Hello,

We sell parts for model cars and small robot arms online under our own brand. We want a waterproof digital servo with metal gears that drops into the place of any standard-size servo. We expect to sell 50,000 a year.

It should stall at 30 kg cm (2.94 N m) on 7.4 V, turn 180 degrees for pulses of 500 to 2500 µs, and swing 60 degrees unloaded in 0.18 s or less. Arm builders hang 4 kg on a 25 mm horn and keep it moving for up to half the time. Play at the shaft must stay under 1 degree. The supply is 4.8 to 8.4 V and gives 5 A at most.

It has to fit what customers own:
- a tray opening of 41 x 20.5 mm, with four 4.4 mm fixing holes on 48.5 x 10 mm
- an output shaft on the centreline, 10 mm from the middle of those holes toward the lead
- horns for the 25-tooth, 5.9 mm spline, which need 4 mm of its length and an M3 x 6 screw
- a three-way JR plug on 2.54 mm pitch.

There is 30 mm of room below the tray's face and 20 mm above it, with 8 mm beyond the body's end for the lead. Without its lead it should weigh no more than 75 g.

Returns eat our margin. Most are burnt motors, stripped gears, water inside and torn leads. So please aim for IP66, a full minute held at stall without damage, and a 20 N pull on the lead. We post these in padded bags, so each must also work after a 1 m drop.

It sells at about 24 dollars, so it has to reach our warehouse for 9 dollars or less, boxed. How and where it is made is up to you.

Regards,
Purchasing

**Design reasoning**

**How much gearing fits in a 20 mm body**

Two loads matter. The first is stall, 2.94 N m. The second is the arm builder's 4 kg on a 25 mm horn: 4 × 9.81 × 0.025 = 0.98 N m, for half the time.

The tray opening fixes the body at about 40 x 20 mm. A standing motor of 17 mm diameter in a 17.2 mm seat leaves (20 − 17.2)/2 = 1.4 mm of wall, so that is about the largest motor I can have. A brushless one would run cooler, but it needs a three-phase bridge and a dearer winding, and 9 dollars delivered doesn't leave room for that. I take an iron-core brushed motor with a can 19 mm long: 18,600 rpm free, 14 mN m and 3.9 A at stall on 7.4 V.

Without losses I need 2.94/0.014 = 210:1, and small gears lose a lot. The speed target caps the ratio: 60 degrees in 0.18 s is 333 degrees a second, so 18,600 × 6/333 = 335:1 at most. I settle on 303:1. That gives 368 degrees a second, and reaches the torque if the train is 69% efficient (0.014 × 303 = 4.24 N m).

Three stages would save parts. But the output wheel can't be much over 17 mm across, which with an 11-tooth pinion of module 0.5 means 33 teeth and 3:1. The other two stages would then need 10:1 each, and even a 9-tooth pinion of module 0.3 would ask for a 27 mm wheel. So it is four stages: 9:51, 12:48 and 11:49 in module 0.3, then 11:33 in module 0.5. The first three have 9 mm centres and the last 11 mm, so the gears zigzag between the motor's axis and one centre pin, and 9 + 11 spans the 20 mm from motor to output.

**Keeping the stack under the horn**

The motor pinion sits in a small tower on the plastic gear deck, and the first wheel reaches it through a window. The tower's top carries gear 2. If wheel 2 sat above the tower, the train would grow by 3.75 mm and the spline's tip would stand 21.6 mm over the tray, past the 20 allowed. I give wheel 2 a hollow hub that drops over the tower, and the tip stays at 17.8 mm.

**What strips gears**

With losses shared equally, the tooth forces at stall rise from 10 N at the motor to 40, 160 and about 360 N at the output wheel (2.94 N m over 8.25 mm). Over a 4.4 mm face of module 0.5, the last is 360/(4.4 × 0.5) = 164 MPa before the tooth's form factor, so around 500 MPa at the root. Brass won't take that. The motor pinion and wheel 1 can stay brass, which is cheap to cut. The rest, up to the output gear, are 16MnCr5, turned, hobbed and case-hardened. Each steel pinion ends in a toothed stub pressed into a broached wheel, so torque doesn't rest on friction.

The output gear is one piece of stainless 420. Its spline, sensor socket and stop lug would take several machining set-ups, so at 50,000 a year I have it metal injection moulded, then hob the teeth and grind the bearing seats.

Two 6 x 12 x 3 ball bearings carry it, since plain bushes would add play. The last mesh pushes 360/cos 20° = about 380 N, 2.1 mm above the lower bearing's middle on a 9.2 mm span, which puts 380 × 7.1/9.2 = 293 N on it. Its static rating is 295 N, which leaves nothing for the horn's load. A 13 mm bearing would leave only 0.9 mm of steel under the tooth roots where I now have 1.4, so the 12 is drawn.

**A case that sheds heat and keeps its centres**

An all-plastic case traps the motor's heat. A case milled wholly from aluminium breaks the price. I make only the middle band of metal: extruded 6063, sawn, faced and bored as the motor's seat, with a film of paste that doesn't set, so the motor can still come out. Die-cast zinc would also do the job, but the band's 3.6 cm³ would weigh 24 g where aluminium weighs 10, and my 63 g estimate would become 77. The motor is held along its length by that seat as well as by two M1.6 screws, which helps in a drop.

The covers and deck are moulded in PBT-GF30. Glass-filled nylon is tougher, but it swells in damp, and module 0.3 teeth have 0.075 mm of tip clearance. Moulding alone won't hold the centres either, so the bearing and bush seats are milled to a 0.03 mm zone in the same set-up as the register, 37.1 x 17.1 mm with 0.01 mm of play, that joins deck and top cover.

**Keeping water out and the lead in**

Each face of the band has a 0.8 mm silicone cord in a 0.62 mm gland, a 22% squeeze. The shaft has a 6 x 0.8 O-ring, also squeezed 0.18 mm, and each case screw has its own ring. Four 2 x 32 screws from below clamp the whole stack. The flat lead is bonded into a rubber grommet whose inner flange bears on the cover's wall, to keep a pull off the solder.

**Sensing and surviving a stall**

A 5 kΩ potentiometer under the deck reads the output directly, and is cheaper than a magnet and sensor chip. Its track is 220 degrees, and a steel lug meets two buttresses in the top cover at ±95 to protect it. The board lies beside the motor, against a ledge of the band. It carries an H-bridge, a current shunt and a thermistor. Two wires go to the motor and three to the potentiometer; the sensor's wires have a fold, so the board can be lifted out for soldering.

At stall the motor, 7.4/3.9 = 1.9 Ω, burns 29 W. The firmware therefore holds 3.9 A for about 2 s, then folds back to 1.3 A, which is 1.3² × 1.9 = 3.2 W, and cuts the drive at 70 °C. I estimate that the sealed case sheds 3.5 W. A winding 25 K warmer uses that margin up, so the 1.3 A has to be worked out for a hot one.

**Putting it together**

Bushes and bearings are pressed in first. Gear 1 is tucked into the tower's window and the centre pin set. Motor and potentiometer are screwed to the deck, and the band slides over the motor. Gear 2, the output and gear 3 go in with grease, then the gasket and top cover. The board is soldered and varnished outside the case and seated; the bottom cover follows with its grommet and gasket, then the screws. The label goes on last. For service, the same four screws open it.

**Check against the brief**

- Stall torque, 30 kg cm: to be tested. It needs 69% efficiency, so it depends on the molybdenum disulphide grease.
- Travel and pulses: to be tested with the firmware; the stops leave 5 degrees beyond each end.
- Speed: to be tested. The motor's free speed gives 60/368 = 0.163 s, and drag from the grease and the shaft's O-ring will use some of the margin.
- 4 kg on 25 mm, half the time: to be tested. It draws 1.3 × 7.4 = 9.6 W and delivers about 4.2 W at two thirds speed, so it loses 5.4 W, or 2.7 W on average against 3.5 if the load is off in between. Held still in between at the same 1.3 A, it would lose another 3.2/2 = 1.6 W on average, and 4.3 W is too much; the test must show how far friction in the gears lowers that current. If that isn't enough, the case must shed more, say through an aluminium bottom cover.
- Play: to be tested. Teeth give 0.33 degrees; I expect 0.55 with the bearings.
- Supply: to be tested. Stall at 8.4 V would draw 8.4/1.9 = 4.4 A, but a sudden reversal at speed would draw more, so the 5 A depends on the firmware's 3.9 A limit.
- Tray, holes, shaft position, horn screw and plug: met, with a 40 x 20 mm body for 41 x 20.5, 4.4 mm holes on 48.5 x 10, the shaft central and 10 mm toward the lead, an M3 thread 6 mm deep, and three ways at 2.54 mm.
- Spline length: not met in full. It stands 4.2 mm proud, but the gaps between its teeth run out in the lowest 0.2 mm, which leaves 4.0 mm with nothing to spare, and the tip's chamfer thins the top 0.6 mm. The output gear's spline has to grow by that much.
- Room: met below and above the tray's face, with 27 of 30 and, without a horn, 17.8 of 20 mm. Beyond the body's end it is to be tested: the grommet takes 6.7 of the 8 mm, so its rubber sleeve has to bend with the lead or be shorter.
- Mass: 63 g estimated, to be weighed.
- IP66, the minute at stall, the 20 N pull and the 1 m drop: to be tested. Full torque lasts only about 2 s of the minute, then a third; I have to ask the buyer whether that will do.
- Price: not costed; parts, assembly, box and freight have to be quoted against the 9 dollars. The brushed motor, potentiometer, sawn extrusion, plastic covers and moulded output gear serve it.

Some weak spots stay open. A stall on a 25 mm horn pulls 118 N at the spline, which in the worst direction brings the lower bearing to about 360 N, a quarter over its rating. It needs a stronger one, 13 mm across if the gear's thinner rim can be shown to hold. Tooth flanks see an estimated 2,200 MPa at stall, which rules out steady work there; for short stalls, the output gear's hardness has to be set and checked. If the sensor fails and the motor drives the lug into a buttress at full stall, 440 N on 3.2 mm² is about 135 MPa, roughly the plastic's strength before the rotor's momentum is added, so lug and buttress need a larger contact. The stall protection also depends on firmware that has still to be written. If the controller hung in a stall, up to 8.4²/1.9 = 37 W in a case that sheds 3.5 could burn a hand or start a fire, so the motor has a bimetal cut-off in its end cap, in series with one brush, that works without the firmware. It opens at 90 °C, 20 above the firmware's limit, and stays open until the supply is switched off. It adds to the price, and an arm goes limp when it opens, which I must put to the buyer. By then the case can still be too hot to touch, so the label warns of that, and the winding may already have burnt. I won't release the servo until stalls with the controller hung have shown that the cut-off opens before anything can catch fire.

design.py (build123d, millimetres) builds the pieces and their assembly, and ends with product, the parts list, where each made piece names the folder of its shop programs. Its other words: bodies: what moves as one, the first standing still; joins: how the copies of a body hold; joints: a tree, each at 0 in the pose drawn; stops: copies that meet at the end of a range; couples: gears, screws, belts and cables; cables: drawn only; order: each copy with the way it comes from, and how far; show: about six seconds of the product at work; yearly: how many are made in a year; spec: the ratings, loads, sizes and flows of such a product; turn: leaves its place by turning; drives: what moves each axis; tools: tool points with their payload; tolerances: datums, sizes and fits that matter, by piece. Part 1 of 2:

FILE: design.py
"""Waterproof digital servo, 30 kg cm, 180 degrees: standard case, four spur stages, brushed motor."""

import math

from build123d import *


# ---- Case
LENGTH, WIDTH, CORNER_R = 40, 20, 1.6
CASE_Z0, CASE_Z1 = 7.5, 27                  # the aluminium band
COVER_Z = CASE_Z1                           # the top cover seats on the band
DRAFT, CORE_DRAFT, SHUT_DRAFT = 1, 0.6, 3   # outsides, insides, steel on steel
SCREW_X, SCREW_Y = 17.6, 7.6
SCREWS = [(i * SCREW_X, j * SCREW_Y) for i in (-1, 1) for j in (-1, 1)]
SCREW_D, SCREW_HEAD_D, SCREW_HEAD_H = 2, 3.8, 1.3
SCREW_LENGTH, SCREW_THREAD, SCREW_HOLE, SCREW_PILOT = 32, 8, 2.2, 1.7
WALL, FIT, POST_R, INSIDE_R = 1.25, 0.05, 2, 0.4   # wall, a step of play, corner posts, fillets
ROOM_L, ROOM_W = LENGTH - 2 * WALL, WIDTH - 2 * WALL
SPIGOT_L, SPIGOT_W = ROOM_L - 2 * FIT, ROOM_W - 2 * FIT
REBATE_L, REBATE_W = ROOM_L + 2 * FIT, ROOM_W + 2 * FIT
LEAD_IN, PROUD, SEAT_PLAY = 0.3, 0.1, 0.12  # a chamfer, a thrust face above its boss, play on the diameter of moulded seats
REGISTER_L, REGISTER_W, REGISTER_PLAY = 37.1, 17.1, 0.01   # the top cover's mouth on the deck's rim, both milled with their seats
REGISTER_H, REGISTER_R = 1.6, 1

# ---- Axes
OUTPUT_X, TRAVEL = -10, 180
CENTRE_X, MOTOR_X = 1, 10
STALL_TORQUE, RATED_TORQUE, MOTOR_RPM = 2.94, 0.98, 18600   # N m, N m, unloaded; all at 7.4 V

# ---- Top cover
SHOULDER_Z, SHOULDER_KINK_X, SHOULDER_SLOPE, SHOULDER_R = 38, 1, 4.5, 0.4
HUMP_Z, HUMP_R, HUMP_DRAFT, HUMP_EDGE_R = 39.3, 9, 9, 0.7
HUMP_BACK_X, HUMP_BACK_LEAN, HUMP_BACK_R = 13.5, 35, 0.3
BOSS_Z, BOSS_D, BOSS_TOP_D, BOSS_SKIRT = 40.6, 13.1, 11, 0.5
HOLLOW_D, HOLLOW_DEPTH, LIP_D, SHAFT_HOLE = 10, 0.4, 8.1, 6.4
NOTCH_W, NOTCH_DEPTH = 1.1, 0.3
LABEL_X, LABEL_L, LABEL_W, LABEL_R = 6.8, 10, 14.6, 0.3
LABEL_T, LABEL_SINK, LABEL_GAP = 0.2, 0.3, 0.15
TAB_SPAN, TAB_W, TAB_Z, TAB_R = 54.2, 18.2, 30, 2
TAB_HOLE, TAB_PITCH_X, TAB_PITCH_Y, TAB_SLOT = 4.4, 48.5, 10, 2.5   # standard servo tray, 48.5 x 10
RIB_T, RIB_H, RIB_TIP_X, RIB_TIP_H = 1.3, 1.7, 25.8, 0.3
EJECTOR_D, EJECTOR_X, EJECTOR_SINK = 3, 23.5, 0.1
ROOF, COVER_WALL, BOSS_WALL, TIE_T, PILOT_DEPTH = 1.35, 1.6, 1.7, 3.5, 8.1

# ---- Bottom cover
BEVEL_W, BEVEL_H = 1.3, 1.5
RECESS_R, RECESS_Z = 2.3, 1.7
DIMPLE_D, DIMPLE_DEPTH, GATE_D = 2.4, 0.25, 1.1
FLOOR, FLOOR_R, RECESS_WALL = 1.3, 1, 1
TONGUE_T, TONGUE_H, TONGUE_GAP, MOTOR_ROOM_D = 0.6, 0.8, 4.2, 17.3   # the gasket's inner wall, and its gaps at the motor
SCREW_RING_CORD, SCREW_GLAND_D, SCREW_GLAND_H = 0.6, 2.95, 0.75

# ---- Middle case and its gaskets
PROFILE_WALL, PROFILE_R, WEB_T, WEB_END_X, SEAT_STOCK = 1.45, 0.5, 1.2, 4.5, 0.3
PORT_R, PORT_WALL, PORT_SLIT, REBATE_R = SCREW_HOLE / 2, 1.15, 1.3, 1.1
GASKET_CORD, GLAND_H, GLAND_LIP, GLAND_R = 0.8, 0.62, 0.35, 1.25
GASKET_INSET = WALL + FIT - GASKET_CORD / 2

# ---- Gear train, 303 : 1, in lithium grease NLGI 2 with molybdenum disulphide
# module, pinion teeth, wheel teeth, pinion shift (the wheel has its opposite), pinion outside diameter
STAGES = [(0.3, 9, 51, 0.5, 3.5), (0.3, 12, 48, 0.55, 4.48), (0.3, 11, 49, 0.55, 4.17), (0.5, 11, 33, 0.5, 6.95)]
PRESSURE_ANGLE = 20
THINNING = {0.3: 0.025, 0.5: 0.012}         # of each gear's teeth, by module: 0.33 degrees at the output, 0.55 with the bearings' play
RATIOS = [wheel / pinion for _, pinion, wheel, *_ in STAGES]
SPEED = round(MOTOR_RPM * 360 / 60 / math.prod(RATIOS))   # degrees a second unloaded; two thirds of it at the rated torque
PIN_D, CENTRE_PIN_LENGTH = 2, 15
PINION1_BORE, PINION3_BORE = 2.03, 2.01     # the fast gear runs free; the slow one, whose play shows at the output, is lapped to size last, with its wheel on
STUB_JOURNAL_D, STUB_JOURNAL_L, STUB_CHAMFER = 1.98, 2, 0.15   # at both ends of pinion 2
BUSH_D, BUSH_H, BUSH_BORE, BUSH_MOUTH_D, BUSH_BOSS_D = 4, 2.2, 2, 2.5, 6.2
BUSH_PRESS, BEARING_PRESS, STUB_PRESS = 0.04, 0.04, 0.02
BUSH_SEAT_D = BUSH_D - BUSH_PRESS
SEAT_POSITION, SEAT_DEPTH = 0.03, 0.03      # the milled seats' tolerance zone, and plus or minus on their floors
END_PLAY, FACE_GAP, GEAR_GAP = 0.25, 0.35, 0.2   # of the gears between their bushes; between wheels that overlap; round their tips
LOWER_BUSH_Z, TOWER_BUSH_Z, UPPER_BUSH_Z = 22.7, 27.8, 35.7
MOTOR_PINION_Z, MOTOR_PINION_H = 24.4, 2.2
WHEEL1_H, WHEEL1_BORE, WHEEL1_PILOT = 1, 3.9, 3.4
WHEEL2_H, WHEEL2_BORE, WHEEL2_PILOT = 1.2, 3.6, 3.1
WHEEL3_H, WHEEL3_BORE, WHEEL3_PILOT = 2.7, 6, 5.1
GEAR1_Z, GEAR2_Z, GEAR_TOP_Z = LOWER_BUSH_Z + BUSH_H, TOWER_BUSH_Z + BUSH_H, UPPER_BUSH_Z - END_PLAY
WHEEL1_Z, WHEEL3_Z = GEAR1_Z + PROUD, GEAR_TOP_Z - PROUD - WHEEL3_H
WHEEL2_Z = WHEEL1_Z + WHEEL1_H + FACE_GAP
GEAR3_Z = WHEEL2_Z + WHEEL2_H + FACE_GAP
HUB_D, HUB_ROOM_D, HUB_Z = 10, 7.8, WHEEL3_Z - FACE_GAP
HUB_H, HUB_ROOM_H = HUB_Z - WHEEL2_Z, GEAR2_Z + GEAR_GAP - WHEEL2_Z
# stage, bore of its wheel, length of the stub, length of the teeth
PINION1 = (1, WHEEL1_BORE, WHEEL1_Z + WHEEL1_H - GEAR1_Z, GEAR3_Z - GEAR1_Z)
PINION2 = (2, WHEEL2_BORE, HUB_Z - GEAR2_Z, GEAR_TOP_Z - GEAR2_Z)
PINION3 = (3, WHEEL3_BORE, GEAR_TOP_Z - WHEEL3_Z, GEAR_TOP_Z - GEAR3_Z)

# ---- Output
SPLINE_TEETH, SPLINE_D, SPLINE_ROOT_D = 25, 5.9, 5.35   # standard 25T servo spline
TIP_Z, SPLINE_TAPER, SPLINE_CHAMFER = 44.8, 0.05, 0.25
HORN_THREAD, HORN_SINK_D = 3, 4                         # for the M3 x 6 horn screw
HORN_THREAD_DEPTH, HORN_DRILL, HORN_DRILL_DEPTH = 6, 2.5, 7.5
BEARING_D, BEARING_OD, BEARING_H = 6, 12, 3                     # open MR126, static rating 295 N
INNER_RING_D, OUTER_RING_D, BEARING_RELIEF = 7.6, 10.4, 0.2
LOWER_BEARING_Z, UPPER_BEARING_Z, OUTPUT_PLAY = 26.5, 35.7, 0.2
OUTPUT_HUB_D, COLLAR_D = 14.4, 6.7
STOP_ANGLE, STOP_W, STOP_R = 95, 2.4, 7.3                       # the end stops, inside the potentiometer's track, and their lug
BUTTRESS_R, BUTTRESS_L = 6.1, 5.5                               # what the lug meets in the top cover
SHAFT_RING_CORD, SHAFT_GLAND_D, SHAFT_GLAND_Z = 0.8, 7.24, 39.75
RING_LEAD_ANGLE, RING_LEAD_R = 18, 0.5                                      # the O-ring's lead-ins and their rounded edge, to ISO 3601-2
SPLINE_Z = SHAFT_GLAND_Z                                                    # the journal ends and the spline runs out
SOCKET_D, SOCKET_FLATS, SOCKET_DEPTH = 3.1, 2.3, 2.9
GRIP_RIB_D, GRIP_RIB_PITCH, GRIP_RIB_PRESS = 0.5, 1.3, 0.08
JOURNAL_D, OUTPUT_SEAT_D, COVER_SEAT_D = BEARING_D - 0.005, BEARING_OD - 0.01, BEARING_OD - BEARING_PRESS
OUTPUT_WHEEL_Z, OUTPUT_WHEEL_TOP = GEAR3_Z, WHEEL3_Z - FACE_GAP
OUTPUT_WHEEL_H, COLLAR_Z = OUTPUT_WHEEL_TOP - OUTPUT_WHEEL_Z, UPPER_BEARING_Z - OUTPUT_PLAY

# ---- Deck, motor and potentiometer
DECK_Z, DECK_T, RIM_T, DECK_RIB_T, DECK_RIB_Z = 22, 2, 1, 1.6, 26
RIM_Z, RIM_GAP, RIM_END_R = COVER_Z + REGISTER_H, 6.4, POST_R + REGISTER_R + FIT
TOWER_D, TOWER_ROOF_Z, POCKET_Z = 7.2, 27, GEAR1_Z - PROUD
MOTOR_D, MOTOR_H, MOTOR_SHAFT_D, NOSE_D, NOSE_H = 17, 19, 1.5, 5, 1.2
NOSE_SEAT_D, NOSE_SEAT_H, PINION_ROOM_D = NOSE_D + 0.01, 1.6, 4.7
KNURL_D, KNURL_DEPTH, KNURL_TEETH = 1.56, 0.1, 12
MOTOR_SEAT_D = MOTOR_D + 0.2                # room for a film of heat-conducting paste, which doesn't set
MOTOR_SCREW_D, MOTOR_SCREW_LENGTH, MOTOR_SCREW_Y, MOTOR_THREAD_DEPTH = 1.6, 3, 5.6, 2.2
MOTOR_SCREW_Z, MOTOR_SINK_D = 23.3, 3.5
MOTOR_TAG_Y, MOTOR_TAG_H, TAG_T = 5.5, 1.3, 0.3
POT_W, POT_H, POT_SHAFT_D, POT_FLATS, POT_BUSH_D, POT_TIP_Z = 10, 5, 3, 2.2, 3.5, 32.2
POT_SCREW_D, POT_SCREW_LENGTH, POT_SCREW_Y, POT_PILOT, POT_BOSS_D = 1.6, 5, 6.7, 1.3, 3.6
POT_EAR_W, POT_EAR_T = 3.2, 1.2
POT_TAG_X, POT_TAG_PITCH, POT_TAG_H = -8.2, 1.8, 1.5
CHEEK_L, CHEEK_T, CHEEK_H = 7, 1, 2
DECK_GATE_X, DECK_GATE_D = -1.8, 1.4

# ---- Board, and where its wires are soldered
BOARD_Z, BOARD_T, BOARD_X1, BOARD_GAP = 8.4, 1, 1.2, 0.15
LEDGE_Z = BOARD_Z + BOARD_T
LEAD_PADS = {"signal": (-13.4, -1.45), "supply": (-11.6, 0), "ground": (-13.4, 1.45)}
MOTOR_PADS = [(-4.2, side * 6.6) for side in (-1, 1)]
POT_PADS = [(-16.9, side * POT_TAG_PITCH) for side in (-1, 0, 1)]
LEAD_HOLE, POT_HOLE = 1.1, 0.7

# ---- Lead, grommet and plug
WIRE_D, LEAD_Z = 1.4, 5.2
FLANGE_W, FLANGE_T, FLANGE_R = 7.4, 0.9, 1
FOOT_T, WAIST_W, WAIST_H, WAIST_L = 0.4, 5.8, 3, 0.9
SLEEVE_W, SLEEVE_H, SLEEVE_L, SLEEVE_R, SLEEVE_DRAFT = 6.2, 3.6, 4.5, 0.5, 2
NECK_W, NECK_Z0, NECK_R, NECK_SQUEEZE, WIRE_GRIP = 6.4, 3.6, 0.6, 0.15, 0.25
GROMMET_L = FOOT_T + WAIST_L + FLANGE_T + SLEEVE_L
PLUG_L, PLUG_W, PLUG_T, PLUG_GRIP_L, PLUG_STEP, PLUG_KEY = 14.3, 7.9, 2.7, 4.5, 0.1, 0.4   # JR servo plug
PLUG_PITCH, PLUG_PIN = 2.54, 0.64                          # 0.1 inch header
CONTACT_W, CONTACT_L, CONTACT_X, CRIMP_L = 1.6, 12, 1.3, 2
PLUG_AT, PLUG_HEADING, PLUG_RISE, PLUG_ROLL = (-47.5, 6, 4.5), 153, 26, -25

UP = (Align.CENTER, Align.CENTER, Align.MIN)
DOWN = (Align.CENTER, Align.CENTER, Align.MAX)


def level(z):
    return Plane.XY.offset(z)


def tan(degrees):
    return math.tan(math.radians(degrees))


def polar(radius, angle):
    return radius * math.cos(angle), radius * math.sin(angle)


def wheel_d(stage):
    module, _, teeth, shift, _ = STAGES[stage]
    return module * (teeth + 2 - 2 * shift)


def gear_outline(module, teeth, shift, outside_d):
    """Involute teeth, the first one on +X."""
    alpha = math.radians(PRESSURE_ANGLE)
    pitch_r, tip_r = module * teeth / 2, outside_d / 2
    base_r, root_r = pitch_r * math.cos(alpha), pitch_r + module * (shift - 1.25)
    thickness = module * (math.pi / 2 + 2 * shift * math.tan(alpha)) - THINNING[module]

    def half_angle(radius):
        roll = math.acos(min(base_r / radius, 1))
        return thickness / (2 * pitch_r) + math.tan(alpha) - alpha - math.tan(roll) + roll

    fillet_r, step = root_r + 0.25 * module, 2 * math.pi / teeth
    foot_r = max(base_r, fillet_r)
    flank = (foot_r, 0.55 * foot_r + 0.45 * tip_r, tip_r)
    with BuildLine() as tooth:
        for side in (-1, 1):
            ThreePointArc(*[polar(r, side * half_angle(r)) for r in flank])
            if foot_r > fillet_r:
                Line(*[polar(r, side * half_angle(r)) for r in (fillet_r, foot_r)])
        ThreePointArc(*[polar(tip_r, side * half_angle(tip_r)) for side in (-1, 0, 1)])
        ThreePointArc(polar(fillet_r, half_angle(fillet_r)), polar(root_r, step / 2), polar(fillet_r, step - half_angle(fillet_r)))
    with BuildSketch() as outline:
        make_face([edge.rotate(Axis.Z, 360 * n / teeth) for n in range(teeth) for edge in tooth.edges()])
    return outline.sketch


def pinion_outline(stage):
    module, teeth, _, shift, tip_d = STAGES[stage]
    return gear_outline(module, teeth, shift, tip_d)


def wheel_outline(stage):
    module, _, teeth, shift, _ = STAGES[stage]
    return gear_outline(module, teeth, -shift, wheel_d(stage))


def serration(wheel, bore, pilot):
    """The hole in a stage's wheel that takes the toothed stub of the next pinion, a tooth of which lies in line with a gap of the wheel."""
    module, teeth, _, shift, _ = STAGES[wheel + 1]
    with BuildSketch() as hole:
        add(gear_outline(module, teeth, shift, bore), rotation=-180 / STAGES[wheel][2])
        Circle(pilot / 2)
    return hole.sketch


def corners(radius, z=0):
    """Four fields that run from that radius round each case screw out past the case's corner."""
    size = 8
    with BuildSketch(level(z)) as fields:
        with GridLocations(2 * (SCREW_X - radius) + size, 2 * (SCREW_Y - radius) + size, 2, 2):
            RectangleRounded(size, size, radius)
    return fields.sketch


def turned(*points):
    """The half section through (radius, z) points, to be revolved about Z."""
    with BuildSketch(Plane.XZ) as section:
        with BuildLine():
            Polyline(*points, close=True)
        make_face()
    return section.sketch


def axis_at(x):
    return Axis((x, 0, 0), (0, 0, 1))


def shoulder_plane(drop=0):
    return Plane((SHOULDER_KINK_X, 0, SHOULDER_Z - drop), z_dir=(tan(SHOULDER_SLOPE), 0, 1))


def hump(inset):
    """The raised roof over the gears; with an inset, the room under it."""
    foot_z, radius = SHOULDER_Z - 1.5 * (1 + inset), HUMP_R - inset
    with BuildPart() as roof:
        with BuildSketch(level(foot_z)):
            with Locations((OUTPUT_X, 0)):
                Circle(radius)
                Rectangle(LENGTH, 2 * radius, align=(Align.MIN, Align.CENTER))
        extrude(amount=HUMP_Z - inset - foot_z, taper=SHUT_DRAFT if inset else HUMP_DRAFT)
        split(bisect_by=Plane((HUMP_BACK_X - inset / 3, 0, HUMP_Z - inset), z_dir=(1, 0, tan(HUMP_BACK_LEAN))), keep=Keep.BOTTOM)
        back = roof.faces().sort_by(Axis.X)[-1]
        fillet([e for e in roof.faces().sort_by(Axis.Z)[-1].edges() if e not in back.edges()], INSIDE_R if inset else HUMP_EDGE_R)
        fillet(roof.faces().sort_by(Axis.X)[-1].edges().sort_by(Axis.Z)[1:], HUMP_BACK_R)
    return roof.part


def gear_room():
    # the inside of the top cover
    ceiling_z, boss_z = HUMP_Z - ROOF, UPPER_BUSH_Z + PROUD
    with BuildPart() as room:
        with BuildSketch(level(COVER_Z)):
            Rectangle(LENGTH - 2 * COVER_WALL, WIDTH - 2 * COVER_WALL)
        extrude(amount=SHOULDER_Z - ROOF - COVER_Z, taper=CORE_DRAFT)
        split(bisect_by=shoulder_plane(ROOF), keep=Keep.BOTTOM)
        with BuildSketch(level(COVER_Z)):   # the walls give way to the output wheel
            with Locations((OUTPUT_X, 0)):
                Circle(ROOM_W / 2)
        extrude(amount=WHEEL3_Z + FACE_GAP - COVER_Z, taper=CORE_DRAFT)
        extrude(corners(POST_R - FIT, COVER_Z), amount=SHOULDER_Z - COVER_Z, taper=-CORE_DRAFT, mode=Mode.SUBTRACT)
        add(hump(ROOF))
        # bosses of the bearing and the two bushes, tied by a rib
        with BuildSketch(level(boss_z)):
            with Locations((OUTPUT_X, 0)):
                Circle(BEARING_OD / 2 + BOSS_WALL)
            with Locations((CENTRE_X, 0), (MOTOR_X, 0)):
                Circle(BUSH_BOSS_D / 2)
            Rectangle(MOTOR_X - OUTPUT_X, TIE_T)
        extrude(amount=ceiling_z - boss_z, taper=-DRAFT, mode=Mode.SUBTRACT)
    return room.part


def buttresses():
    # the two end stops, which hang from the bearing's boss and lean on the side walls
    with BuildPart() as stops:
        with BuildSketch(level(WHEEL3_Z)):
            with Locations(Location((OUTPUT_X, 0), 180 - STOP_ANGLE)), Locations((0, -STOP_W / 2)):
                Rectangle(WIDTH, BUTTRESS_L, align=(Align.MIN, Align.MAX))
            Rectangle(LENGTH, WIDTH - COVER_WALL, mode=Mode.INTERSECT)
        extrude(amount=(SHOULDER_Z + HUMP_Z - ROOF) / 2 - WHEEL3_Z, taper=-CORE_DRAFT)
        for x, radius in ((OUTPUT_X, BUTTRESS_R), (CENTRE_X, wheel_d(2) / 2 + 2 * GEAR_GAP)):
            with BuildSketch(level(WHEEL3_Z)):
                with Locations((x, 0)):
                    Circle(radius)
            extrude(amount=HUMP_Z - WHEEL3_Z, taper=CORE_DRAFT, mode=Mode.SUBTRACT)
        mirror(about=Plane.XZ)
    return stops.part


def make_top_cover(stock=0):
    """stock: what the mould leaves on the seats that are milled."""
    mouth_z, seat_z, seat_r = UPPER_BUSH_Z + PROUD, UPPER_BEARING_Z + BEARING_H, COVER_SEAT_D / 2
    relief_z, gland_r = seat_z + BEARING_RELIEF, SHAFT_GLAND_D / 2
    hollow_z, root_x, lean = BOSS_Z - HOLLOW_DEPTH, LENGTH / 2 - WALL / 2, 0.1
    with BuildPart() as cover:
        with BuildSketch(level(COVER_Z)):
            RectangleRounded(LENGTH, WIDTH, CORNER_R)
        extrude(amount=SHOULDER_Z - COVER_Z, taper=DRAFT)
        split(bisect_by=shoulder_plane(), keep=Keep.BOTTOM)
        kink = cover.edges().sort_by_distance((SHOULDER_KINK_X, 0, SHOULDER_Z))[0]
        fillet([e for e in cover.edges() if e.bounding_box().min.Z > TAB_Z and e != kink], SHOULDER_R)
        add(hump(0))
        # mounting tabs with their ribs, open holes and ejector marks
        with BuildSketch(level(COVER_Z)):
            RectangleRounded(TAB_SPAN, TAB_W, TAB_R)
        extrude(amount=TAB_Z - COVER_Z, taper=DRAFT)
        with BuildSketch(Plane.XZ):
            with BuildLine():
                Polyline((root_x, TAB_Z), (RIB_TIP_X, TAB_Z), (RIB_TIP_X - lean, TAB_Z + RIB_TIP_H), (root_x, TAB_Z + RIB_H), close=True)
            make_face()
            mirror(about=Plane.YZ)
        extrude(amount=RIB_T / 2, both=True)
        with BuildSketch(level(COVER_Z)):
            with GridLocations(TAB_PITCH_X, TAB_PITCH_Y, 2, 2):
                Circle(TAB_HOLE / 2)
            with GridLocations(TAB_SPAN, TAB_PITCH_Y, 2, 2):
                Rectangle(TAB_HOLE, TAB_SLOT)
        extrude(amount=TAB_Z - COVER_Z, taper=-DRAFT, mode=Mode.SUBTRACT)
        with Locations(level(COVER_Z)), GridLocations(2 * EJECTOR_X, 0, 2, 1):
            Cylinder(EJECTOR_D / 2, EJECTOR_SINK, align=UP, mode=Mode.SUBTRACT)
        # shaft boss: a notched cone, a hollow and a lip
        boss = turned((0, HUMP_Z), (BOSS_D / 2, HUMP_Z), (BOSS_D / 2 - lean, HUMP_Z + BOSS_SKIRT), (BOSS_TOP_D / 2, BOSS_Z), (HOLLOW_D / 2, BOSS_Z),
                      (HOLLOW_D / 2 - lean, hollow_z), (LIP_D / 2, hollow_z), (LIP_D / 2 - lean, BOSS_Z), (0, BOSS_Z))
        revolve(boss.moved(Pos(OUTPUT_X, 0)), axis_at(OUTPUT_X))
        with Locations((OUTPUT_X, 0, BOSS_Z)), PolarLocations(BOSS_TOP_D / 2, 4):
            Box(BOSS_D - BOSS_TOP_D, NOTCH_W, NOTCH_DEPTH, align=DOWN, mode=Mode.SUBTRACT)
        # label recess
        with BuildSketch(level(HUMP_Z)):
            with Locations((LABEL_X, 0)):
                RectangleRounded(LABEL_L + 2 * LABEL_GAP, LABEL_W + 2 * LABEL_GAP, LABEL_R)
        extrude(amount=-LABEL_SINK, taper=SHUT_DRAFT, mode=Mode.SUBTRACT)
        add(gear_room(), mode=Mode.SUBTRACT)
        # bearing seat, O-ring gland, bush seats and screw pilots
        seat = turned((0, mouth_z), (seat_r + LEAD_IN, mouth_z), (seat_r - stock, mouth_z + LEAD_IN + stock), (seat_r - stock, seat_z - stock),
                      (OUTER_RING_D / 2, seat_z - stock), (OUTER_RING_D / 2, relief_z), (gland_r + LEAD_IN / 2, relief_z),
                      (gland_r - stock, relief_z + LEAD_IN / 2 + stock), (gland_r - stock, SHAFT_GLAND_Z), (SHAFT_HOLE / 2, SHAFT_GLAND_Z),
                      (SHAFT_HOLE / 2, BOSS_Z), (0, BOSS_Z))
        revolve(seat.moved(Pos(OUTPUT_X, 0)), axis_at(OUTPUT_X), mode=Mode.SUBTRACT)
        with Locations((CENTRE_X, 0, UPPER_BUSH_Z), (MOTOR_X, 0, UPPER_BUSH_Z)):
            Cylinder(BUSH_SEAT_D / 2 - stock, BUSH_H - stock, align=UP, mode=Mode.SUBTRACT)
        with Locations(level(COVER_Z)), Locations(*SCREWS):
            Cylinder(SCREW_PILOT / 2, PILOT_DEPTH, align=UP, mode=Mode.SUBTRACT)
            Cone(SCREW_D / 2, SCREW_PILOT / 2, LEAD_IN, align=UP, mode=Mode.SUBTRACT)
        add(buttresses())
        # the register for the deck's rim, from post to post along each wall
        if not stock:
            with BuildSketch(level(COVER_Z)):
                with GridLocations(0, REGISTER_W - 2 * REGISTER_R, 1, 2):
                    SlotOverall(2 * (SCREW_X - POST_R), 2 * REGISTER_R)
                with GridLocations(REGISTER_L - 2 * REGISTER_R, 0, 2, 1):
                    SlotOverall(2 * (SCREW_Y - POST_R), 2 * REGISTER_R, rotation=90)
            extrude(amount=REGISTER_H + LEAD_IN, mode=Mode.SUBTRACT)
    return cover.part


def make_label():
    with BuildPart() as label:
        with BuildSketch():
            RectangleRounded(LABEL_L, LABEL_W, LABEL_R)
        extrude(amount=LABEL_T)
    return label.part


def case_profile():
    # the extrusion: a round seat for the motor, a room for the board and four open screw ports
    with BuildSketch() as room:
        Rectangle(LENGTH - 2 * PROFILE_WALL, WIDTH - 2 * PROFILE_WALL)
        with Locations((WEB_END_X, 0)):
            Rectangle(LENGTH, WIDTH, align=(Align.MIN, Align.CENTER), mode=Mode.SUBTRACT)
        with Locations((MOTOR_X, 0)):
            Circle(MOTOR_SEAT_D / 2 + WEB_T, mode=Mode.SUBTRACT)
        add(corners(PORT_R + PORT_WALL), mode=Mode.SUBTRACT)
        fillet(room.vertices().group_by(Axis.X)[0], PROFILE_R)
        fillet([row.sort_by(Axis.X)[0] for row in (room.vertices().group_by(Axis.Y)[0], room.vertices().group_by(Axis.Y)[-1])], PROFILE_R)
    with BuildSketch() as profile:
        RectangleRounded(LENGTH, WIDTH, CORNER_R)
        add(room.sketch, mode=Mode.SUBTRACT)
        with Locations(*SCREWS):
            Circle(PORT_R, mode=Mode.SUBTRACT)
        for x, y in SCREWS:
            with Locations(Location((x, y), math.degrees(math.atan2(-y, -math.copysign(SCREW_Y, x))))):
                Rectangle(2 * (PORT_R + PORT_WALL), PORT_SLIT, align=(Align.MIN, Align.CENTER), mode=Mode.SUBTRACT)
        with Locations((MOTOR_X, 0)):
            Circle(MOTOR_SEAT_D / 2 - SEAT_STOCK, mode=Mode.SUBTRACT)
    return profile.sketch


def make_middle_case():
    with BuildPart() as case:
        extrude(case_profile().moved(Pos(0, 0, CASE_Z0)), amount=CASE_Z1 - CASE_Z0)
        with Locations((MOTOR_X, 0, CASE_Z0)):
            Cylinder(MOTOR_SEAT_D / 2, CASE_Z1 - CASE_Z0, align=UP, mode=Mode.SUBTRACT)
        # at each end a rebate, for the deck or the board, and a gland for the gasket
        for face_z, ledge_z, gland_z in ((CASE_Z1, DECK_Z, COVER_Z - GLAND_H), (CASE_Z0, LEDGE_Z, CASE_Z0 + GLAND_H)):
            with BuildSketch(level(face_z)):
                RectangleRounded(REBATE_L, REBATE_W, REBATE_R)
            extrude(amount=ledge_z - face_z, mode=Mode.SUBTRACT)
            with BuildSketch(level(face_z)):
                RectangleRounded(LENGTH - 2 * GLAND_LIP, WIDTH - 2 * GLAND_LIP, GLAND_R)
            extrude(amount=gland_z - face_z, mode=Mode.SUBTRACT)
    return case.part


def make_gasket():
    # a round cord, unsqueezed
    with BuildPart() as gasket:
        with BuildSketch(mode=Mode.PRIVATE) as path:
            RectangleRounded(LENGTH - 2 * GASKET_INSET, WIDTH - 2 * GASKET_INSET, GLAND_R)
        with BuildSketch(Plane(path.wire() @ 0, z_dir=path.wire() % 0)):
            Circle(GASKET_CORD / 2)
        sweep(path=path.wire())
    return gasket.part


def board_room():
    # the inside of the bottom cover
    pad_z = RECESS_Z + RECESS_WALL
    with BuildPart() as room:
        with BuildSketch(level(CASE_Z0)):
            Rectangle(SPIGOT_L - 2 * TONGUE_T, SPIGOT_W - 2 * TONGUE_T)
        extrude(amount=FLOOR - CASE_Z0, taper=CORE_DRAFT)
        fillet(room.edges().group_by(Axis.Z)[0], FLOOR_R)
        with BuildSketch(level(CASE_Z0)):
            with Locations((MOTOR_X, 0)):
                Circle(MOTOR_ROOM_D / 2)
        extrude(amount=pad_z - CASE_Z0, taper=CORE_DRAFT)
        extrude(corners(POST_R, CASE_Z0), amount=-CASE_Z0, taper=-CORE_DRAFT, mode=Mode.SUBTRACT)
        extrude(corners(RECESS_R + RECESS_WALL, pad_z), amount=-pad_z, taper=-SHUT_DRAFT, mode=Mode.SUBTRACT)
    return room.part


def neck_outline(squeeze):
    """The notch for the grommet, seen along X."""
    with BuildSketch(Plane.YZ) as neck:
        with Locations((0, NECK_Z0 - squeeze)):
            Trapezoid(NECK_W + 2 * squeeze, CASE_Z0 - NECK_Z0 + squeeze, 90 - SHUT_DRAFT, rotation=180, align=(Align.CENTER, Align.MAX))
        fillet(neck.vertices().group_by(Axis.Y)[0], NECK_R + squeeze)
    return neck.sketch


def make_bottom_cover():
    with BuildPart() as cover:
        with BuildSketch(level(CASE_Z0)):
            RectangleRounded(LENGTH, WIDTH, CORNER_R)
        extrude(amount=-CASE_Z0, taper=CORE_DRAFT)
        for x, y in ((LENGTH / 2, 0), (-LENGTH / 2, 0), (0, WIDTH / 2), (0, -WIDTH / 2)):
            split(bisect_by=Plane((x, y, BEVEL_H), z_dir=Vector(x, y).normalized() * BEVEL_H - (0, 0, BEVEL_W)), keep=Keep.BOTTOM)
        add(board_room(), mode=Mode.SUBTRACT)
        # a tongue enters the middle case: it carries the gasket as its inner wall, and lies close under the board
        # in its gaps the motor's can, the screws and the grommet back the gasket
        with BuildSketch(level(CASE_Z0)):
            Rectangle(SPIGOT_L, SPIGOT_W)
            Rectangle(SPIGOT_L - 2 * TONGUE_T, SPIGOT_W - 2 * TONGUE_T, mode=Mode.SUBTRACT)
            add(corners(POST_R))
            Rectangle(SPIGOT_L, SPIGOT_W, mode=Mode.INTERSECT)
            add(corners(PORT_R + FIT), mode=Mode.SUBTRACT)
            with Locations((MOTOR_X, 0)):
                Circle(MOTOR_ROOM_D / 2, mode=Mode.SUBTRACT)
                Rectangle(TONGUE_GAP, WIDTH, mode=Mode.SUBTRACT)
                Rectangle(WIDTH, TONGUE_GAP, mode=Mode.SUBTRACT)
            with Locations((-LENGTH / 2, 0)):
                Rectangle(WIDTH, NECK_W, mode=Mode.SUBTRACT)
        extrude(amount=TONGUE_H)
        # recesses for the screw heads, with their O-ring glands
        extrude(corners(RECESS_R, RECESS_Z), amount=-RECESS_Z, taper=-SHUT_DRAFT, mode=Mode.SUBTRACT)
        with Locations(level(RECESS_Z)), Locations(*SCREWS):
            Cylinder(SCREW_GLAND_D / 2, SCREW_GLAND_H, align=UP, mode=Mode.SUBTRACT)
            Cylinder(SCREW_HOLE / 2, CASE_Z0 - RECESS_Z, align=UP, mode=Mode.SUBTRACT)
        extrude(neck_outline(0).moved(Pos(-LENGTH / 2, 0)), amount=2 * WALL, dir=(1, 0, 0), mode=Mode.SUBTRACT)
        # dimple round the gate
        revolve(turned((GATE_D / 2, 0), (DIMPLE_D / 2, 0), (DIMPLE_D / 2 - DIMPLE_DEPTH, DIMPLE_DEPTH), (GATE_D / 2, DIMPLE_DEPTH)), Axis.Z, mode=Mode.SUBTRACT)
    return cover.part


def passage_outline():
    """The flat lead's section, a little tight."""
    with BuildSketch(Plane.YZ) as passage:
        with Locations((0, LEAD_Z)):
            with GridLocations(WIRE_D, 0, 3, 1):
                Circle((WIRE_D - WIRE_GRIP) / 2)
            Rectangle(2 * WIRE_D, WIRE_D / 3)
    return passage.sketch


def make_grommet():
    """Built about the case's end face, at the height of the lead in the case. It is bonded to the lead, and its inner flange takes a pull."""
    tongue_x, flange_h = WALL + FIT, 2 * (CASE_Z0 - LEAD_Z)
    neck_l, collar_x = tongue_x + TONGUE_T, -FOOT_T - WAIST_L - FLANGE_T
    with BuildPart() as grommet:
        extrude(neck_outline(NECK_SQUEEZE), amount=neck_l, dir=(1, 0, 0))
        # foot, collar and inner flange, the last
        for x, thickness in ((-FOOT_T, FOOT_T), (collar_x, FLANGE_T), (neck_l, FLANGE_T)):
            with BuildSketch(Plane.YZ.offset(x)):
                with Locations((0, LEAD_Z)):
                    RectangleRounded(FLANGE_W, flange_h, FLANGE_R)
            extrude(amount=thickness)
        with BuildSketch(Plane.YZ.offset(-FOOT_T)):
            with Locations((0, LEAD_Z)):
                RectangleRounded(WAIST_W, WAIST_H, FLANGE_R)
        extrude(amount=-WAIST_L)
        with BuildSketch(Plane.YZ.offset(collar_x)):
            with Locations((0, LEAD_Z)):
                RectangleRounded(SLEEVE_W, SLEEVE_H, SLEEVE_R)
        extrude(amount=-SLEEVE_L, taper=SLEEVE_DRAFT)
        # its share of the tongue backs the gasket and presses the board onto its ledge
        with Locations((tongue_x + TONGUE_T / 2, 0, CASE_Z0)):
            Box(TONGUE_T, NECK_W, BOARD_Z + NECK_SQUEEZE - CASE_Z0, align=UP)
        extrude(passage_outline(), amount=GROMMET_L, both=True, mode=Mode.SUBTRACT)
    return grommet.part


def make_deck(stock=0):
    """stock: what the mould leaves on the seats that are milled."""
    # carries motor, potentiometer, two bushes and the lower bearing
    top_z, spigot_r, spigot_z = DECK_Z + DECK_T, JOURNAL_D / 2, LOWER_BEARING_Z + BEARING_H - PROUD
    pocket_r = wheel_d(0) / 2 + GEAR_GAP
    with BuildPart() as deck:
        # a tray, whose rim enters the top cover and whose corners lie under the cover's posts
        with BuildSketch(level(DECK_Z)):
            Rectangle(ROOM_L - FIT, ROOM_W - FIT)
        extrude(amount=RIM_Z - DECK_Z, taper=CORE_DRAFT)
        chamfer(deck.edges().group_by(Axis.Z)[-1], LEAD_IN + PROUD)
        extrude(corners(PORT_R, DECK_Z), amount=RIM_Z - DECK_Z, taper=-CORE_DRAFT, mode=Mode.SUBTRACT)
        with BuildPart(mode=Mode.SUBTRACT) as tray:
            with BuildSketch(level(RIM_Z)):
                Rectangle(SPIGOT_L - 2 * RIM_T, SPIGOT_W - 2 * RIM_T)
            extrude(amount=top_z - RIM_Z, taper=CORE_DRAFT)
            fillet(tray.faces().sort_by(Axis.Z)[0].edges(), INSIDE_R)
            extrude(corners(PORT_R + PORT_WALL, RIM_Z), amount=top_z - RIM_Z, taper=-CORE_DRAFT, mode=Mode.SUBTRACT)
        extrude(corners(RIM_END_R - stock, COVER_Z + stock), amount=REGISTER_H, mode=Mode.SUBTRACT)
        # shoulder of the lower bearing; ribs from it and from the tower to the corners; bosses of the potentiometer's screws
        with BuildSketch(level(top_z)):
            with Locations((OUTPUT_X, 0)):
                Circle(INNER_RING_D / 2)
        extrude(amount=LOWER_BEARING_Z + stock - top_z, taper=DRAFT)
        with BuildSketch(level(top_z)):
            with Locations((OUTPUT_X, 0)):
                Rectangle(DECK_RIB_T, 2 * POT_SCREW_Y)
            for x, outward in ((OUTPUT_X, 180), (MOTOR_X, 0)):
                with Locations((x, 0)), PolarLocations(0, 2, outward - 45, 180):
                    Rectangle(math.hypot(SCREW_X - abs(x), SCREW_Y) - PORT_R - PORT_WALL / 2, DECK_RIB_T, align=(Align.MIN, Align.CENTER))
        extrude(amount=DECK_RIB_Z - top_z, taper=DRAFT)
        with BuildSketch(level(top_z)):
            with Locations((OUTPUT_X, 0)), GridLocations(0, 2 * POT_SCREW_Y, 1, 2):
                Circle(POT_BOSS_D / 2)
        extrude(amount=DECK_RIB_Z - top_z, taper=DRAFT)
        # rim and shoulder give way to wheel 1 and the output wheel
        with Locations((CENTRE_X, 0, POCKET_Z)):
            Cylinder(pocket_r, RIM_Z - POCKET_Z, align=UP, mode=Mode.SUBTRACT)
        with BuildSketch(level(OUTPUT_WHEEL_Z - FACE_GAP)):
            with Locations((OUTPUT_X, 0)):
                Circle(wheel_d(3) / 2 + GEAR_GAP)
                Rectangle(RIM_GAP, WIDTH)
                Rectangle(WIDTH, RIM_GAP)
        extrude(amount=REGISTER_H, mode=Mode.SUBTRACT)
        # the bearing's spigot, bored for the potentiometer
        spigot = turned((0, top_z), (spigot_r + stock, top_z), (spigot_r + stock, spigot_z - LEAD_IN - stock), (spigot_r - LEAD_IN, spigot_z), (0, spigot_z))
        revolve(spigot.moved(Pos(OUTPUT_X, 0)), axis_at(OUTPUT_X))
        with BuildSketch(level(DECK_Z)):
            with Locations((OUTPUT_X, 0)):
                Circle((POT_BUSH_D + SEAT_PLAY) / 2)
        extrude(amount=spigot_z - DECK_Z, taper=CORE_DRAFT, mode=Mode.SUBTRACT)
        # the centre boss, and the tower that carries gear 2 over the motor pinion, each with its bush seat
        for x, diameter, floor_z in ((CENTRE_X, BUSH_BOSS_D, LOWER_BUSH_Z), (MOTOR_X, TOWER_D, TOWER_BUSH_Z)):
            with BuildSketch(level(top_z)):
                with Locations((x, 0)):
                    Circle(diameter / 2)
            extrude(amount=floor_z + BUSH_H - PROUD - top_z, taper=DRAFT)
            with Locations((x, 0, floor_z + stock)):
                Cylinder(BUSH_SEAT_D / 2 - stock, BUSH_H, align=UP, mode=Mode.SUBTRACT)
        # the motor's mount: a closed seat for its nose, the pinion's room and two screw holes
        with BuildSketch(level(DECK_Z)):
            with Locations((MOTOR_X, 0)):
                Circle(PINION_ROOM_D / 2)
        extrude(amount=TOWER_ROOF_Z - DECK_Z, taper=CORE_DRAFT, mode=Mode.SUBTRACT)
        with Locations((MOTOR_X, 0, DECK_Z)):
            Cone(NOSE_SEAT_D / 2 + LEAD_IN, NOSE_SEAT_D / 2 - LEAD_IN, 2 * LEAD_IN, align=UP, mode=Mode.SUBTRACT)
        with Locations((MOTOR_X, 0, top_z)), GridLocations(0, 2 * MOTOR_SCREW_Y, 1, 2):
            Cylinder(MOTOR_SCREW_D / 2 + 2 * FIT, DECK_T, align=DOWN, mode=Mode.SUBTRACT)
            Cylinder(MOTOR_SINK_D / 2, top_z - MOTOR_SCREW_Z, align=DOWN, mode=Mode.SUBTRACT)
        # underneath: two cheeks that key the potentiometer, a post that takes the gate, and the pilots of its screws
        with BuildSketch(level(DECK_Z)):
            with Locations((OUTPUT_X, 0)), GridLocations(POT_W + CHEEK_T + 4 * FIT, 0, 2, 1):
                Rectangle(CHEEK_T, CHEEK_L)
        extrude(amount=-CHEEK_H, taper=DRAFT)
        with BuildSketch(level(DECK_Z - CHEEK_H)):
            with Locations((DECK_GATE_X, 0)):
                Circle(DECK_GATE_D / 2)
        extrude(amount=CHEEK_H, taper=-DRAFT)
        with Locations((OUTPUT_X, 0, DECK_Z)), GridLocations(0, 2 * POT_SCREW_Y, 1, 2):
            Cylinder(POT_PILOT / 2, DECK_RIB_Z - DECK_Z, align=UP, mode=Mode.SUBTRACT)
        # cut from the moulding: the nose's seat, the window through which wheel 1 meets the pinion, and the register
        if not stock:
            with Locations((MOTOR_X, 0, DECK_Z)):
                Cylinder(NOSE_SEAT_D / 2, NOSE_SEAT_H, align=UP, mode=Mode.SUBTRACT)
            with Locations((CENTRE_X, 0, POCKET_Z)):
                Cylinder(pocket_r, TOWER_ROOF_Z - POCKET_Z, align=UP, mode=Mode.SUBTRACT)
            with BuildSketch(level(COVER_Z)):
                Rectangle(LENGTH, WIDTH)
                Rectangle(REGISTER_L - REGISTER_PLAY, REGISTER_W - REGISTER_PLAY, mode=Mode.SUBTRACT)
            extrude(amount=REGISTER_H, mode=Mode.SUBTRACT)
    return deck.part


def make_bush():
    # knurled outside
    r, bore_r, mouth_r = BUSH_D / 2, BUSH_BORE / 2, BUSH_MOUTH_D / 2
    with BuildPart() as bush:
        revolve(turned((mouth_r, 0), (r - LEAD_IN / 2, 0), (r, LEAD_IN), (r, BUSH_H - LEAD_IN), (r - LEAD_IN / 2, BUSH_H),
                       (mouth_r, BUSH_H), (bore_r, BUSH_H - mouth_r + bore_r), (bore_r, mouth_r - bore_r)), Axis.Z)
    return bush.part


def make_motor_pinion():
    with BuildPart() as pinion:
        extrude(pinion_outline(0), amount=MOTOR_PINION_H)
        Cylinder(MOTOR_SHAFT_D / 2, MOTOR_PINION_H, align=UP, mode=Mode.SUBTRACT)
    return pinion.part


def stub_pinion(stage, wheel_bore, stub_h, length):
    # its teeth are turned down at z = 0 to a toothed stub, which is pressed into a wheel's broached hole
    stub_r = (wheel_bore + STUB_PRESS) / 2
    with BuildPart() as pinion:
        extrude(pinion_outline(stage), amount=length)
        revolve(turned((stub_r - LEAD_IN / 3, 0), (HUB_D, 0), (HUB_D, stub_h), (stub_r, stub_h), (stub_r, LEAD_IN)), Axis.Z, mode=Mode.SUBTRACT)
    return pinion.part


def bored_pinion(bore, stage, wheel_bore, stub_h, length):
    # it runs on the centre pin
    with BuildPart() as pinion:
        add(stub_pinion(stage, wheel_bore, stub_h, length))
        Cylinder(bore / 2, length, align=UP, mode=Mode.SUBTRACT)
    return pinion.part


def make_pinion_1():
    return bored_pinion(PINION1_BORE, *PINION1)


def make_pinion_2():
    # too small for a bore, it is cut on its shaft, whose ends run in two bushes
    with BuildPart() as pinion:
        with Locations((0, 0, -STUB_JOURNAL_L)):
            Cylinder(STUB_JOURNAL_D / 2, PINION2[-1] + 2 * STUB_JOURNAL_L, align=UP)
        chamfer(pinion.edges().filter_by(GeomType.CIRCLE), STUB_CHAMFER)
        add(stub_pinion(*PINION2))
    return pinion.part


def make_pinion_3():
    return bored_pinion(PINION3_BORE, *PINION3)


def make_wheel_1():
    with BuildPart() as wheel:
        extrude(wheel_outline(0), amount=WHEEL1_H)
        extrude(serration(0, WHEEL1_BORE, WHEEL1_PILOT), amount=WHEEL1_H, mode=Mode.SUBTRACT)
    return wheel.part


def make_wheel_2():
    # its tall hollow hub covers the deck's tower
    with BuildPart() as wheel:
        extrude(wheel_outline(1), amount=WHEEL2_H)
        Cylinder(HUB_D / 2, HUB_H, align=UP)
        chamfer(wheel.edges().group_by(Axis.Z)[-1], LEAD_IN)
        Cylinder(HUB_ROOM_D / 2, HUB_ROOM_H, align=UP, mode=Mode.SUBTRACT)
        extrude(serration(1, WHEEL2_BORE, WHEEL2_PILOT), amount=HUB_H, mode=Mode.SUBTRACT)
    return wheel.part


def make_wheel_3():
    with BuildPart() as wheel:
        extrude(wheel_outline(2), amount=WHEEL3_H)
        extrude(serration(2, WHEEL3_BORE, WHEEL3_PILOT), amount=WHEEL3_H, mode=Mode.SUBTRACT)
    return wheel.part


def spline_outline(z, shrink):
    """The serration at that height, less its taper."""
    with BuildSketch(level(z)) as outline:
        with BuildLine():
            corners_of_tooth = ((SPLINE_ROOT_D, -0.42), (SPLINE_D, -0.14), (SPLINE_D, 0.14), (SPLINE_ROOT_D, 0.42))
            Polyline([polar(d / 2 - shrink, 2 * math.pi * (n + share) / SPLINE_TEETH) for n in range(SPLINE_TEETH) for d, share in corners_of_tooth], close=True)
        make_face()
    return outline.sketch


def socket_outline(z, wider=0):
    """Round the potentiometer's flatted shaft."""
    with BuildSketch(level(z)) as outline:
        Circle(SOCKET_D / 2 + wider)
        Rectangle(2 * SOCKET_D, SOCKET_FLATS + 2 * wider, mode=Mode.INTERSECT)
    return outline.sketch


def drilled(diameter, face_z, depth):
    """Half section of a blind hole that ends in the point of a 118 degree drill."""
    return turned((0, face_z), (diameter / 2, face_z), (diameter / 2, face_z - depth), (0, face_z - depth - diameter / 2 / tan(59)))


def output_moulding(stock=0):
    """Hub, shaft and spline of the output gear, at their height in the case; stock: on the two seats that are ground."""
    seat_z, seat_r, journal_r = LOWER_BEARING_Z + BEARING_H, OUTPUT_SEAT_D / 2 - stock, JOURNAL_D / 2 + stock
    room_z, lean, seat_lean = seat_z + BEARING_RELIEF, 0.03, 0.4 * stock
    slope, nose_r, tip_r = tan(RING_LEAD_ANGLE), SPLINE_ROOT_D / 2 - SPLINE_TAPER, SPLINE_D / 2 - SPLINE_CHAMFER
    nose_z = SPLINE_Z + (JOURNAL_D / 2 - nose_r) / slope
    with BuildPart() as shaft:
        # the journal ends in a cone down to the spline's root, so that the O-ring meets no step between the teeth
        revolve(turned((0, LOWER_BEARING_Z), (OUTPUT_HUB_D / 2 - lean, LOWER_BEARING_Z), (OUTPUT_HUB_D / 2, OUTPUT_WHEEL_Z),
                       (OUTPUT_HUB_D / 2, OUTPUT_WHEEL_TOP), (COLLAR_D / 2, OUTPUT_WHEEL_TOP), (COLLAR_D / 2 - lean, COLLAR_Z),
                       (journal_r + seat_lean, COLLAR_Z), (journal_r, SPLINE_Z - stock / slope), (nose_r, nose_z), (0, nose_z)), Axis.Z)
        fillet(shaft.edges().filter_by(GeomType.CIRCLE).group_by(Axis.Z)[-2], RING_LEAD_R)
        loft([spline_outline(SPLINE_Z, 0), spline_outline(TIP_Z, SPLINE_TAPER)], ruled=True)
        # the tip's chamfer starts inside the bore of the seated O-ring, and opens it onto the teeth
        revolve(turned((tip_r, TIP_Z), (JOURNAL_D / 2, TIP_Z), (JOURNAL_D / 2, TIP_Z - (JOURNAL_D / 2 - tip_r) / slope)), Axis.Z, mode=Mode.SUBTRACT)
        # the lug that meets the end stops
        with BuildSketch(level(OUTPUT_WHEEL_TOP)):
            Rectangle(2 * STOP_R, STOP_W, align=(Align.MAX, Align.CENTER))
            Circle(STOP_R, mode=Mode.INTERSECT)
        extrude(amount=UPPER_BEARING_Z - FACE_GAP - OUTPUT_WHEEL_TOP, taper=CORE_DRAFT)
        # countersink and core of the horn screw's hole, blind so that no water passes
        with Locations((0, 0, TIP_Z)):
            Cone(0, HORN_SINK_D / 2, HORN_SINK_D / 2, align=DOWN, mode=Mode.SUBTRACT)
            Cone(HORN_DRILL / 2 - 0.2, HORN_DRILL / 2 - 0.1, HORN_DRILL_DEPTH, align=DOWN, mode=Mode.SUBTRACT)
        # lower bearing seat, and the flatted socket whose four ribs grip the potentiometer's shaft without play
        revolve(turned((0, LOWER_BEARING_Z), (seat_r + LEAD_IN, LOWER_BEARING_Z), (seat_r, LOWER_BEARING_Z + LEAD_IN), (seat_r - seat_lean, seat_z),
                       (OUTER_RING_D / 2, seat_z), (OUTER_RING_D / 2 - BEARING_RELIEF, room_z), (0, room_z)), Axis.Z, mode=Mode.SUBTRACT)
        with BuildSketch(level(room_z)):
            add(socket_outline(0))
            with GridLocations(GRIP_RIB_PITCH, POT_FLATS - GRIP_RIB_PRESS + GRIP_RIB_D, 2, 2):
                Circle(GRIP_RIB_D / 2, mode=Mode.SUBTRACT)
        extrude(amount=SOCKET_DEPTH, mode=Mode.SUBTRACT)
        loft([socket_outline(room_z, LEAD_IN), socket_outline(room_z + 2 * LEAD_IN, -LEAD_IN / 2)], ruled=True, mode=Mode.SUBTRACT)
        with BuildSketch(level(room_z + SOCKET_DEPTH)):
            Circle(SOCKET_FLATS / 2 - FIT)
        extrude(amount=SOCKET_FLATS, taper=SHUT_DRAFT, mode=Mode.SUBTRACT)
    return shaft.part


def make_output_gear():
    with BuildPart() as gear:
        add(output_moulding())
        with BuildSketch(level(OUTPUT_WHEEL_Z)):   # the toothed rim
            add(wheel_outline(3))
            Circle(OUTPUT_HUB_D / 2 - LEAD_IN, mode=Mode.SUBTRACT)
        extrude(amount=OUTPUT_WHEEL_H)
        revolve(drilled(HORN_DRILL, TIP_Z, HORN_DRILL_DEPTH), Axis.Z, mode=Mode.SUBTRACT)
        with Locations((0, 0, TIP_Z)):
            Cylinder(HORN_THREAD / 2, HORN_THREAD_DEPTH, align=DOWN, mode=Mode.SUBTRACT)
    return gear.part


def board_outline():
    with BuildSketch() as outline:
        with Locations((BOARD_X1, 0)):
            Rectangle(ROOM_L / 2 - BOARD_GAP + BOARD_X1, ROOM_W - 2 * BOARD_GAP, align=(Align.MAX, Align.CENTER))
        add(corners(PORT_R + FIT), mode=Mode.SUBTRACT)
    return outline.sketch


def make_board():
    with BuildPart() as board:
        extrude(board_outline(), amount=BOARD_T)
        with Locations(*LEAD_PADS.values(), *MOTOR_PADS):
            Cylinder(LEAD_HOLE / 2, BOARD_T, align=UP, mode=Mode.SUBTRACT)
        with Locations(*POT_PADS):
            Cylinder(POT_HOLE / 2, BOARD_T, align=UP, mode=Mode.SUBTRACT)
    return board.part

# ---- Bought parts

def make_motor():
    # can, magnets and end cap, with the front face on z = 0
    with BuildPart() as motor:
        Cylinder(MOTOR_D / 2, MOTOR_H, align=DOWN)
        fillet(motor.edges().filter_by(GeomType.CIRCLE), 0.6)
        Cylinder(NOSE_D / 2, NOSE_H, align=UP)
        with Locations((0, 0, -MOTOR_H)):
            Cylinder(NOSE_D / 2, 1, align=DOWN)
            with GridLocations(0, 2 * MOTOR_TAG_Y, 1, 2):
                Box(TAG_T, 1.6, MOTOR_TAG_H, align=DOWN)
        with Locations((0, 0, -2.5)):
            Cylinder(6.3, MOTOR_H - 4, align=DOWN, mode=Mode.SUBTRACT)
        with Locations((-4, 0, 1 - MOTOR_H)):   # the thermal cut-off, let into the end cap beside the commutator
            Box(2.8, 6, 1.6, align=UP)
        with Locations((0, 0, NOSE_H)):
            Cylinder(MOTOR_SHAFT_D / 2 + 0.02, MOTOR_H + NOSE_H, align=DOWN, mode=Mode.SUBTRACT)
        with GridLocations(0, 2 * MOTOR_SCREW_Y, 1, 2):
            Cylinder(MOTOR_SCREW_D / 2, MOTOR_THREAD_DEPTH, align=DOWN, mode=Mode.SUBTRACT)
    return motor.part


def make_motor_rotor():
    # three-pole armature, commutator and shaft with its knurled end
    with BuildPart() as rotor:
        with BuildSketch(level(-3.5)):
            Circle(6)
            with PolarLocations(6, 3):
                Rectangle(6, 1.2, mode=Mode.SUBTRACT)
        extrude(amount=-10.5)
        with Locations((0, 0, -2.6)):
            Cylinder(1.5, MOTOR_H - 4.2, align=DOWN)
        with Locations((0, 0, MOTOR_PINION_Z - DECK_Z)):
            Cylinder(MOTOR_SHAFT_D / 2, MOTOR_PINION_Z - DECK_Z + MOTOR_H - PROUD, align=DOWN)
        with BuildSketch(level(MOTOR_PINION_Z - DECK_Z)):
            Circle(KNURL_D / 2)
            with PolarLocations(KNURL_D / 2, KNURL_TEETH):
                RegularPolygon(KNURL_DEPTH, 4, mode=Mode.SUBTRACT)
        extrude(amount=MOTOR_PINION_H)
    return rotor.part


def make_potentiometer():
    # the body with its pilot, two mounting ears and three tags, with the top face on z = 0
    with BuildPart() as body:
        with BuildSketch():
            RectangleRounded(POT_W, POT_W, 1)
        extrude(amount=-POT_H)
        Cylinder(POT_BUSH_D / 2, 1.2, align=UP)
        with BuildSketch():
            SlotCenterToCenter(2 * POT_SCREW_Y, POT_EAR_W, rotation=90)
            with GridLocations(0, 2 * POT_SCREW_Y, 1, 2):
                Circle(POT_SCREW_D / 2 + 2 * FIT, mode=Mode.SUBTRACT)
        extrude(amount=-POT_EAR_T)
        with Locations((POT_TAG_X - OUTPUT_X, 0, -POT_H)), GridLocations(0, POT_TAG_PITCH, 1, 3):
            Box(TAG_T, 1, POT_TAG_H, align=DOWN)
        with Locations((0, 0, -1.5)):
            Cylinder(4, 2, align=DOWN, mode=Mode.SUBTRACT)
            Cylinder(POT_SHAFT_D / 2 + 0.02, 3, align=UP, mode=Mode.SUBTRACT)
    return body.part


def make_potentiometer_shaft():
    # wiper disc and flatted shaft, whose end bears on the body's floor
    flats_z = LOWER_BEARING_Z + BEARING_H - DECK_Z - LEAD_IN
    with BuildPart() as shaft:
        with Locations((0, 0, -1.55)):
            Cylinder(3.7, 1.5, align=DOWN)
            Cylinder(POT_SHAFT_D / 2, 1.93, align=DOWN)
            Cylinder(POT_SHAFT_D / 2, flats_z + 1.55, align=UP)
        with BuildSketch(level(flats_z)):
            Circle(POT_SHAFT_D / 2)
            Rectangle(POT_SHAFT_D, POT_FLATS, mode=Mode.INTERSECT)
        extrude(amount=POT_TIP_Z - DECK_Z - flats_z)
        chamfer(shaft.edges().group_by(Axis.Z)[-1], LEAD_IN)
    return shaft.part


def make_inner_ring():
    with BuildPart() as ring:
        Cylinder(INNER_RING_D / 2, BEARING_H, align=UP)
        Cylinder(BEARING_D / 2, BEARING_H, align=UP, mode=Mode.SUBTRACT)
    return ring.part


def make_outer_ring():
    cage_r, ring_r, sunk = INNER_RING_D / 2 + 0.02, OUTER_RING_D / 2, 0.5
    with BuildPart() as ring:
        revolve(turned((cage_r, sunk), (ring_r, sunk), (ring_r, 0), (BEARING_OD / 2, 0), (BEARING_OD / 2, BEARING_H),
                       (ring_r, BEARING_H), (ring_r, BEARING_H - sunk), (cage_r, BEARING_H - sunk)), Axis.Z)
    return ring.part


def make_pin(length):
    with BuildPart() as pin:
        Cylinder(PIN_D / 2, length, align=UP)
        chamfer(pin.edges().filter_by(GeomType.CIRCLE), 0.2)
    return pin.part


def make_o_ring(bore, cord):
    with BuildPart() as ring:
        Torus((bore + cord) / 2, cord / 2)
    return ring.part


def make_screw(diameter, length, head_d, head_h, point):
    """Pan head with a cross recess."""
    r = diameter / 2
    with BuildPart() as screw:
        Cylinder(head_d / 2, head_h, align=UP)
        fillet(screw.edges().group_by(Axis.Z)[-1], head_h / 2)
        revolve(turned((0, 0), (r, 0), (r, point - length), (max(r - point / 2, 0.2), -length), (0, -length)), Axis.Z)
        with BuildSketch(Plane.XZ, Plane.YZ):
            with Locations((0, head_h)):
                Trapezoid(0.55 * head_d, 0.7 * head_h, 58, rotation=180, align=(Align.CENTER, Align.MIN))
        extrude(amount=diameter / 8, both=True, mode=Mode.SUBTRACT)
    return screw.part


def make_plug_housing():
    """The wires enter at x = 0."""
    with BuildPart() as housing:
        with BuildSketch(Plane.YZ):
            Rectangle(PLUG_W, PLUG_T)
        extrude(amount=PLUG_GRIP_L)
        with BuildSketch(Plane.YZ) as nose:
            Rectangle(PLUG_W - 2 * PLUG_STEP, PLUG_T - 2 * PLUG_STEP)
            chamfer(nose.vertices().group_by(Axis.Y)[-1], PLUG_KEY)
        extrude(amount=PLUG_L)
        for size, depth in ((CONTACT_W, CONTACT_X + CONTACT_L), (PLUG_PIN + LEAD_IN, PLUG_L)):
            with BuildSketch(Plane.YZ):
                with GridLocations(PLUG_PITCH, 0, 3, 1):
                    Rectangle(size, size)
            extrude(amount=depth, mode=Mode.SUBTRACT)
    return housing.part


def make_plug_contact():
    # a crimp socket for the header's square pin, without the lance that latches it in the housing
    with BuildPart() as contact:
        with BuildSketch(Plane.YZ):
            Rectangle(CONTACT_W, CONTACT_W)
        extrude(amount=CONTACT_L)
        with BuildSketch(Plane.YZ.offset(CONTACT_L)):
            Rectangle(PLUG_PIN, PLUG_PIN)
        extrude(amount=-CONTACT_L / 2, mode=Mode.SUBTRACT)
        with BuildSketch(Plane.YZ):
            Circle(WIRE_D / 2)
        extrude(amount=CRIMP_L, mode=Mode.SUBTRACT)
    return contact.part


# ---- Placing

def on_axis(x, z, turn=0):
    return Location((x, 0, z), (0, 0, turn))


def gap_toward(stage_teeth, direction):
    """The turn that brings a gear's tooth gap to face that direction, where its mate has a tooth."""
    return direction + 180 / stage_teeth


FLIP = Rot(180, 0, 0)
PLUG = Location(PLUG_AT) * Rot(0, 0, PLUG_HEADING) * Rot(0, -PLUG_RISE, 0) * Rot(PLUG_ROLL, 0, 0)
CONTACTS = [PLUG * Pos(CONTACT_X, side * PLUG_PITCH, 0) for side in (-1, 0, 1)]

if __name__ == "__main__":
    bush, gasket, contact = make_bush(), make_gasket(), make_plug_contact()
    inner_ring, outer_ring = make_inner_ring(), make_outer_ring()
    case_screw, screw_ring = make_screw(SCREW_D, SCREW_LENGTH, SCREW_HEAD_D, SCREW_HEAD_H, 0.5), make_o_ring(SCREW_D, SCREW_RING_CORD)
    motor_screw = make_screw(MOTOR_SCREW_D, MOTOR_SCREW_LENGTH, 3.2, 1.3, 0.2)
    sensor_screw = make_screw(POT_SCREW_D, POT_SCREW_LENGTH, 3, 1.33, 1.3)
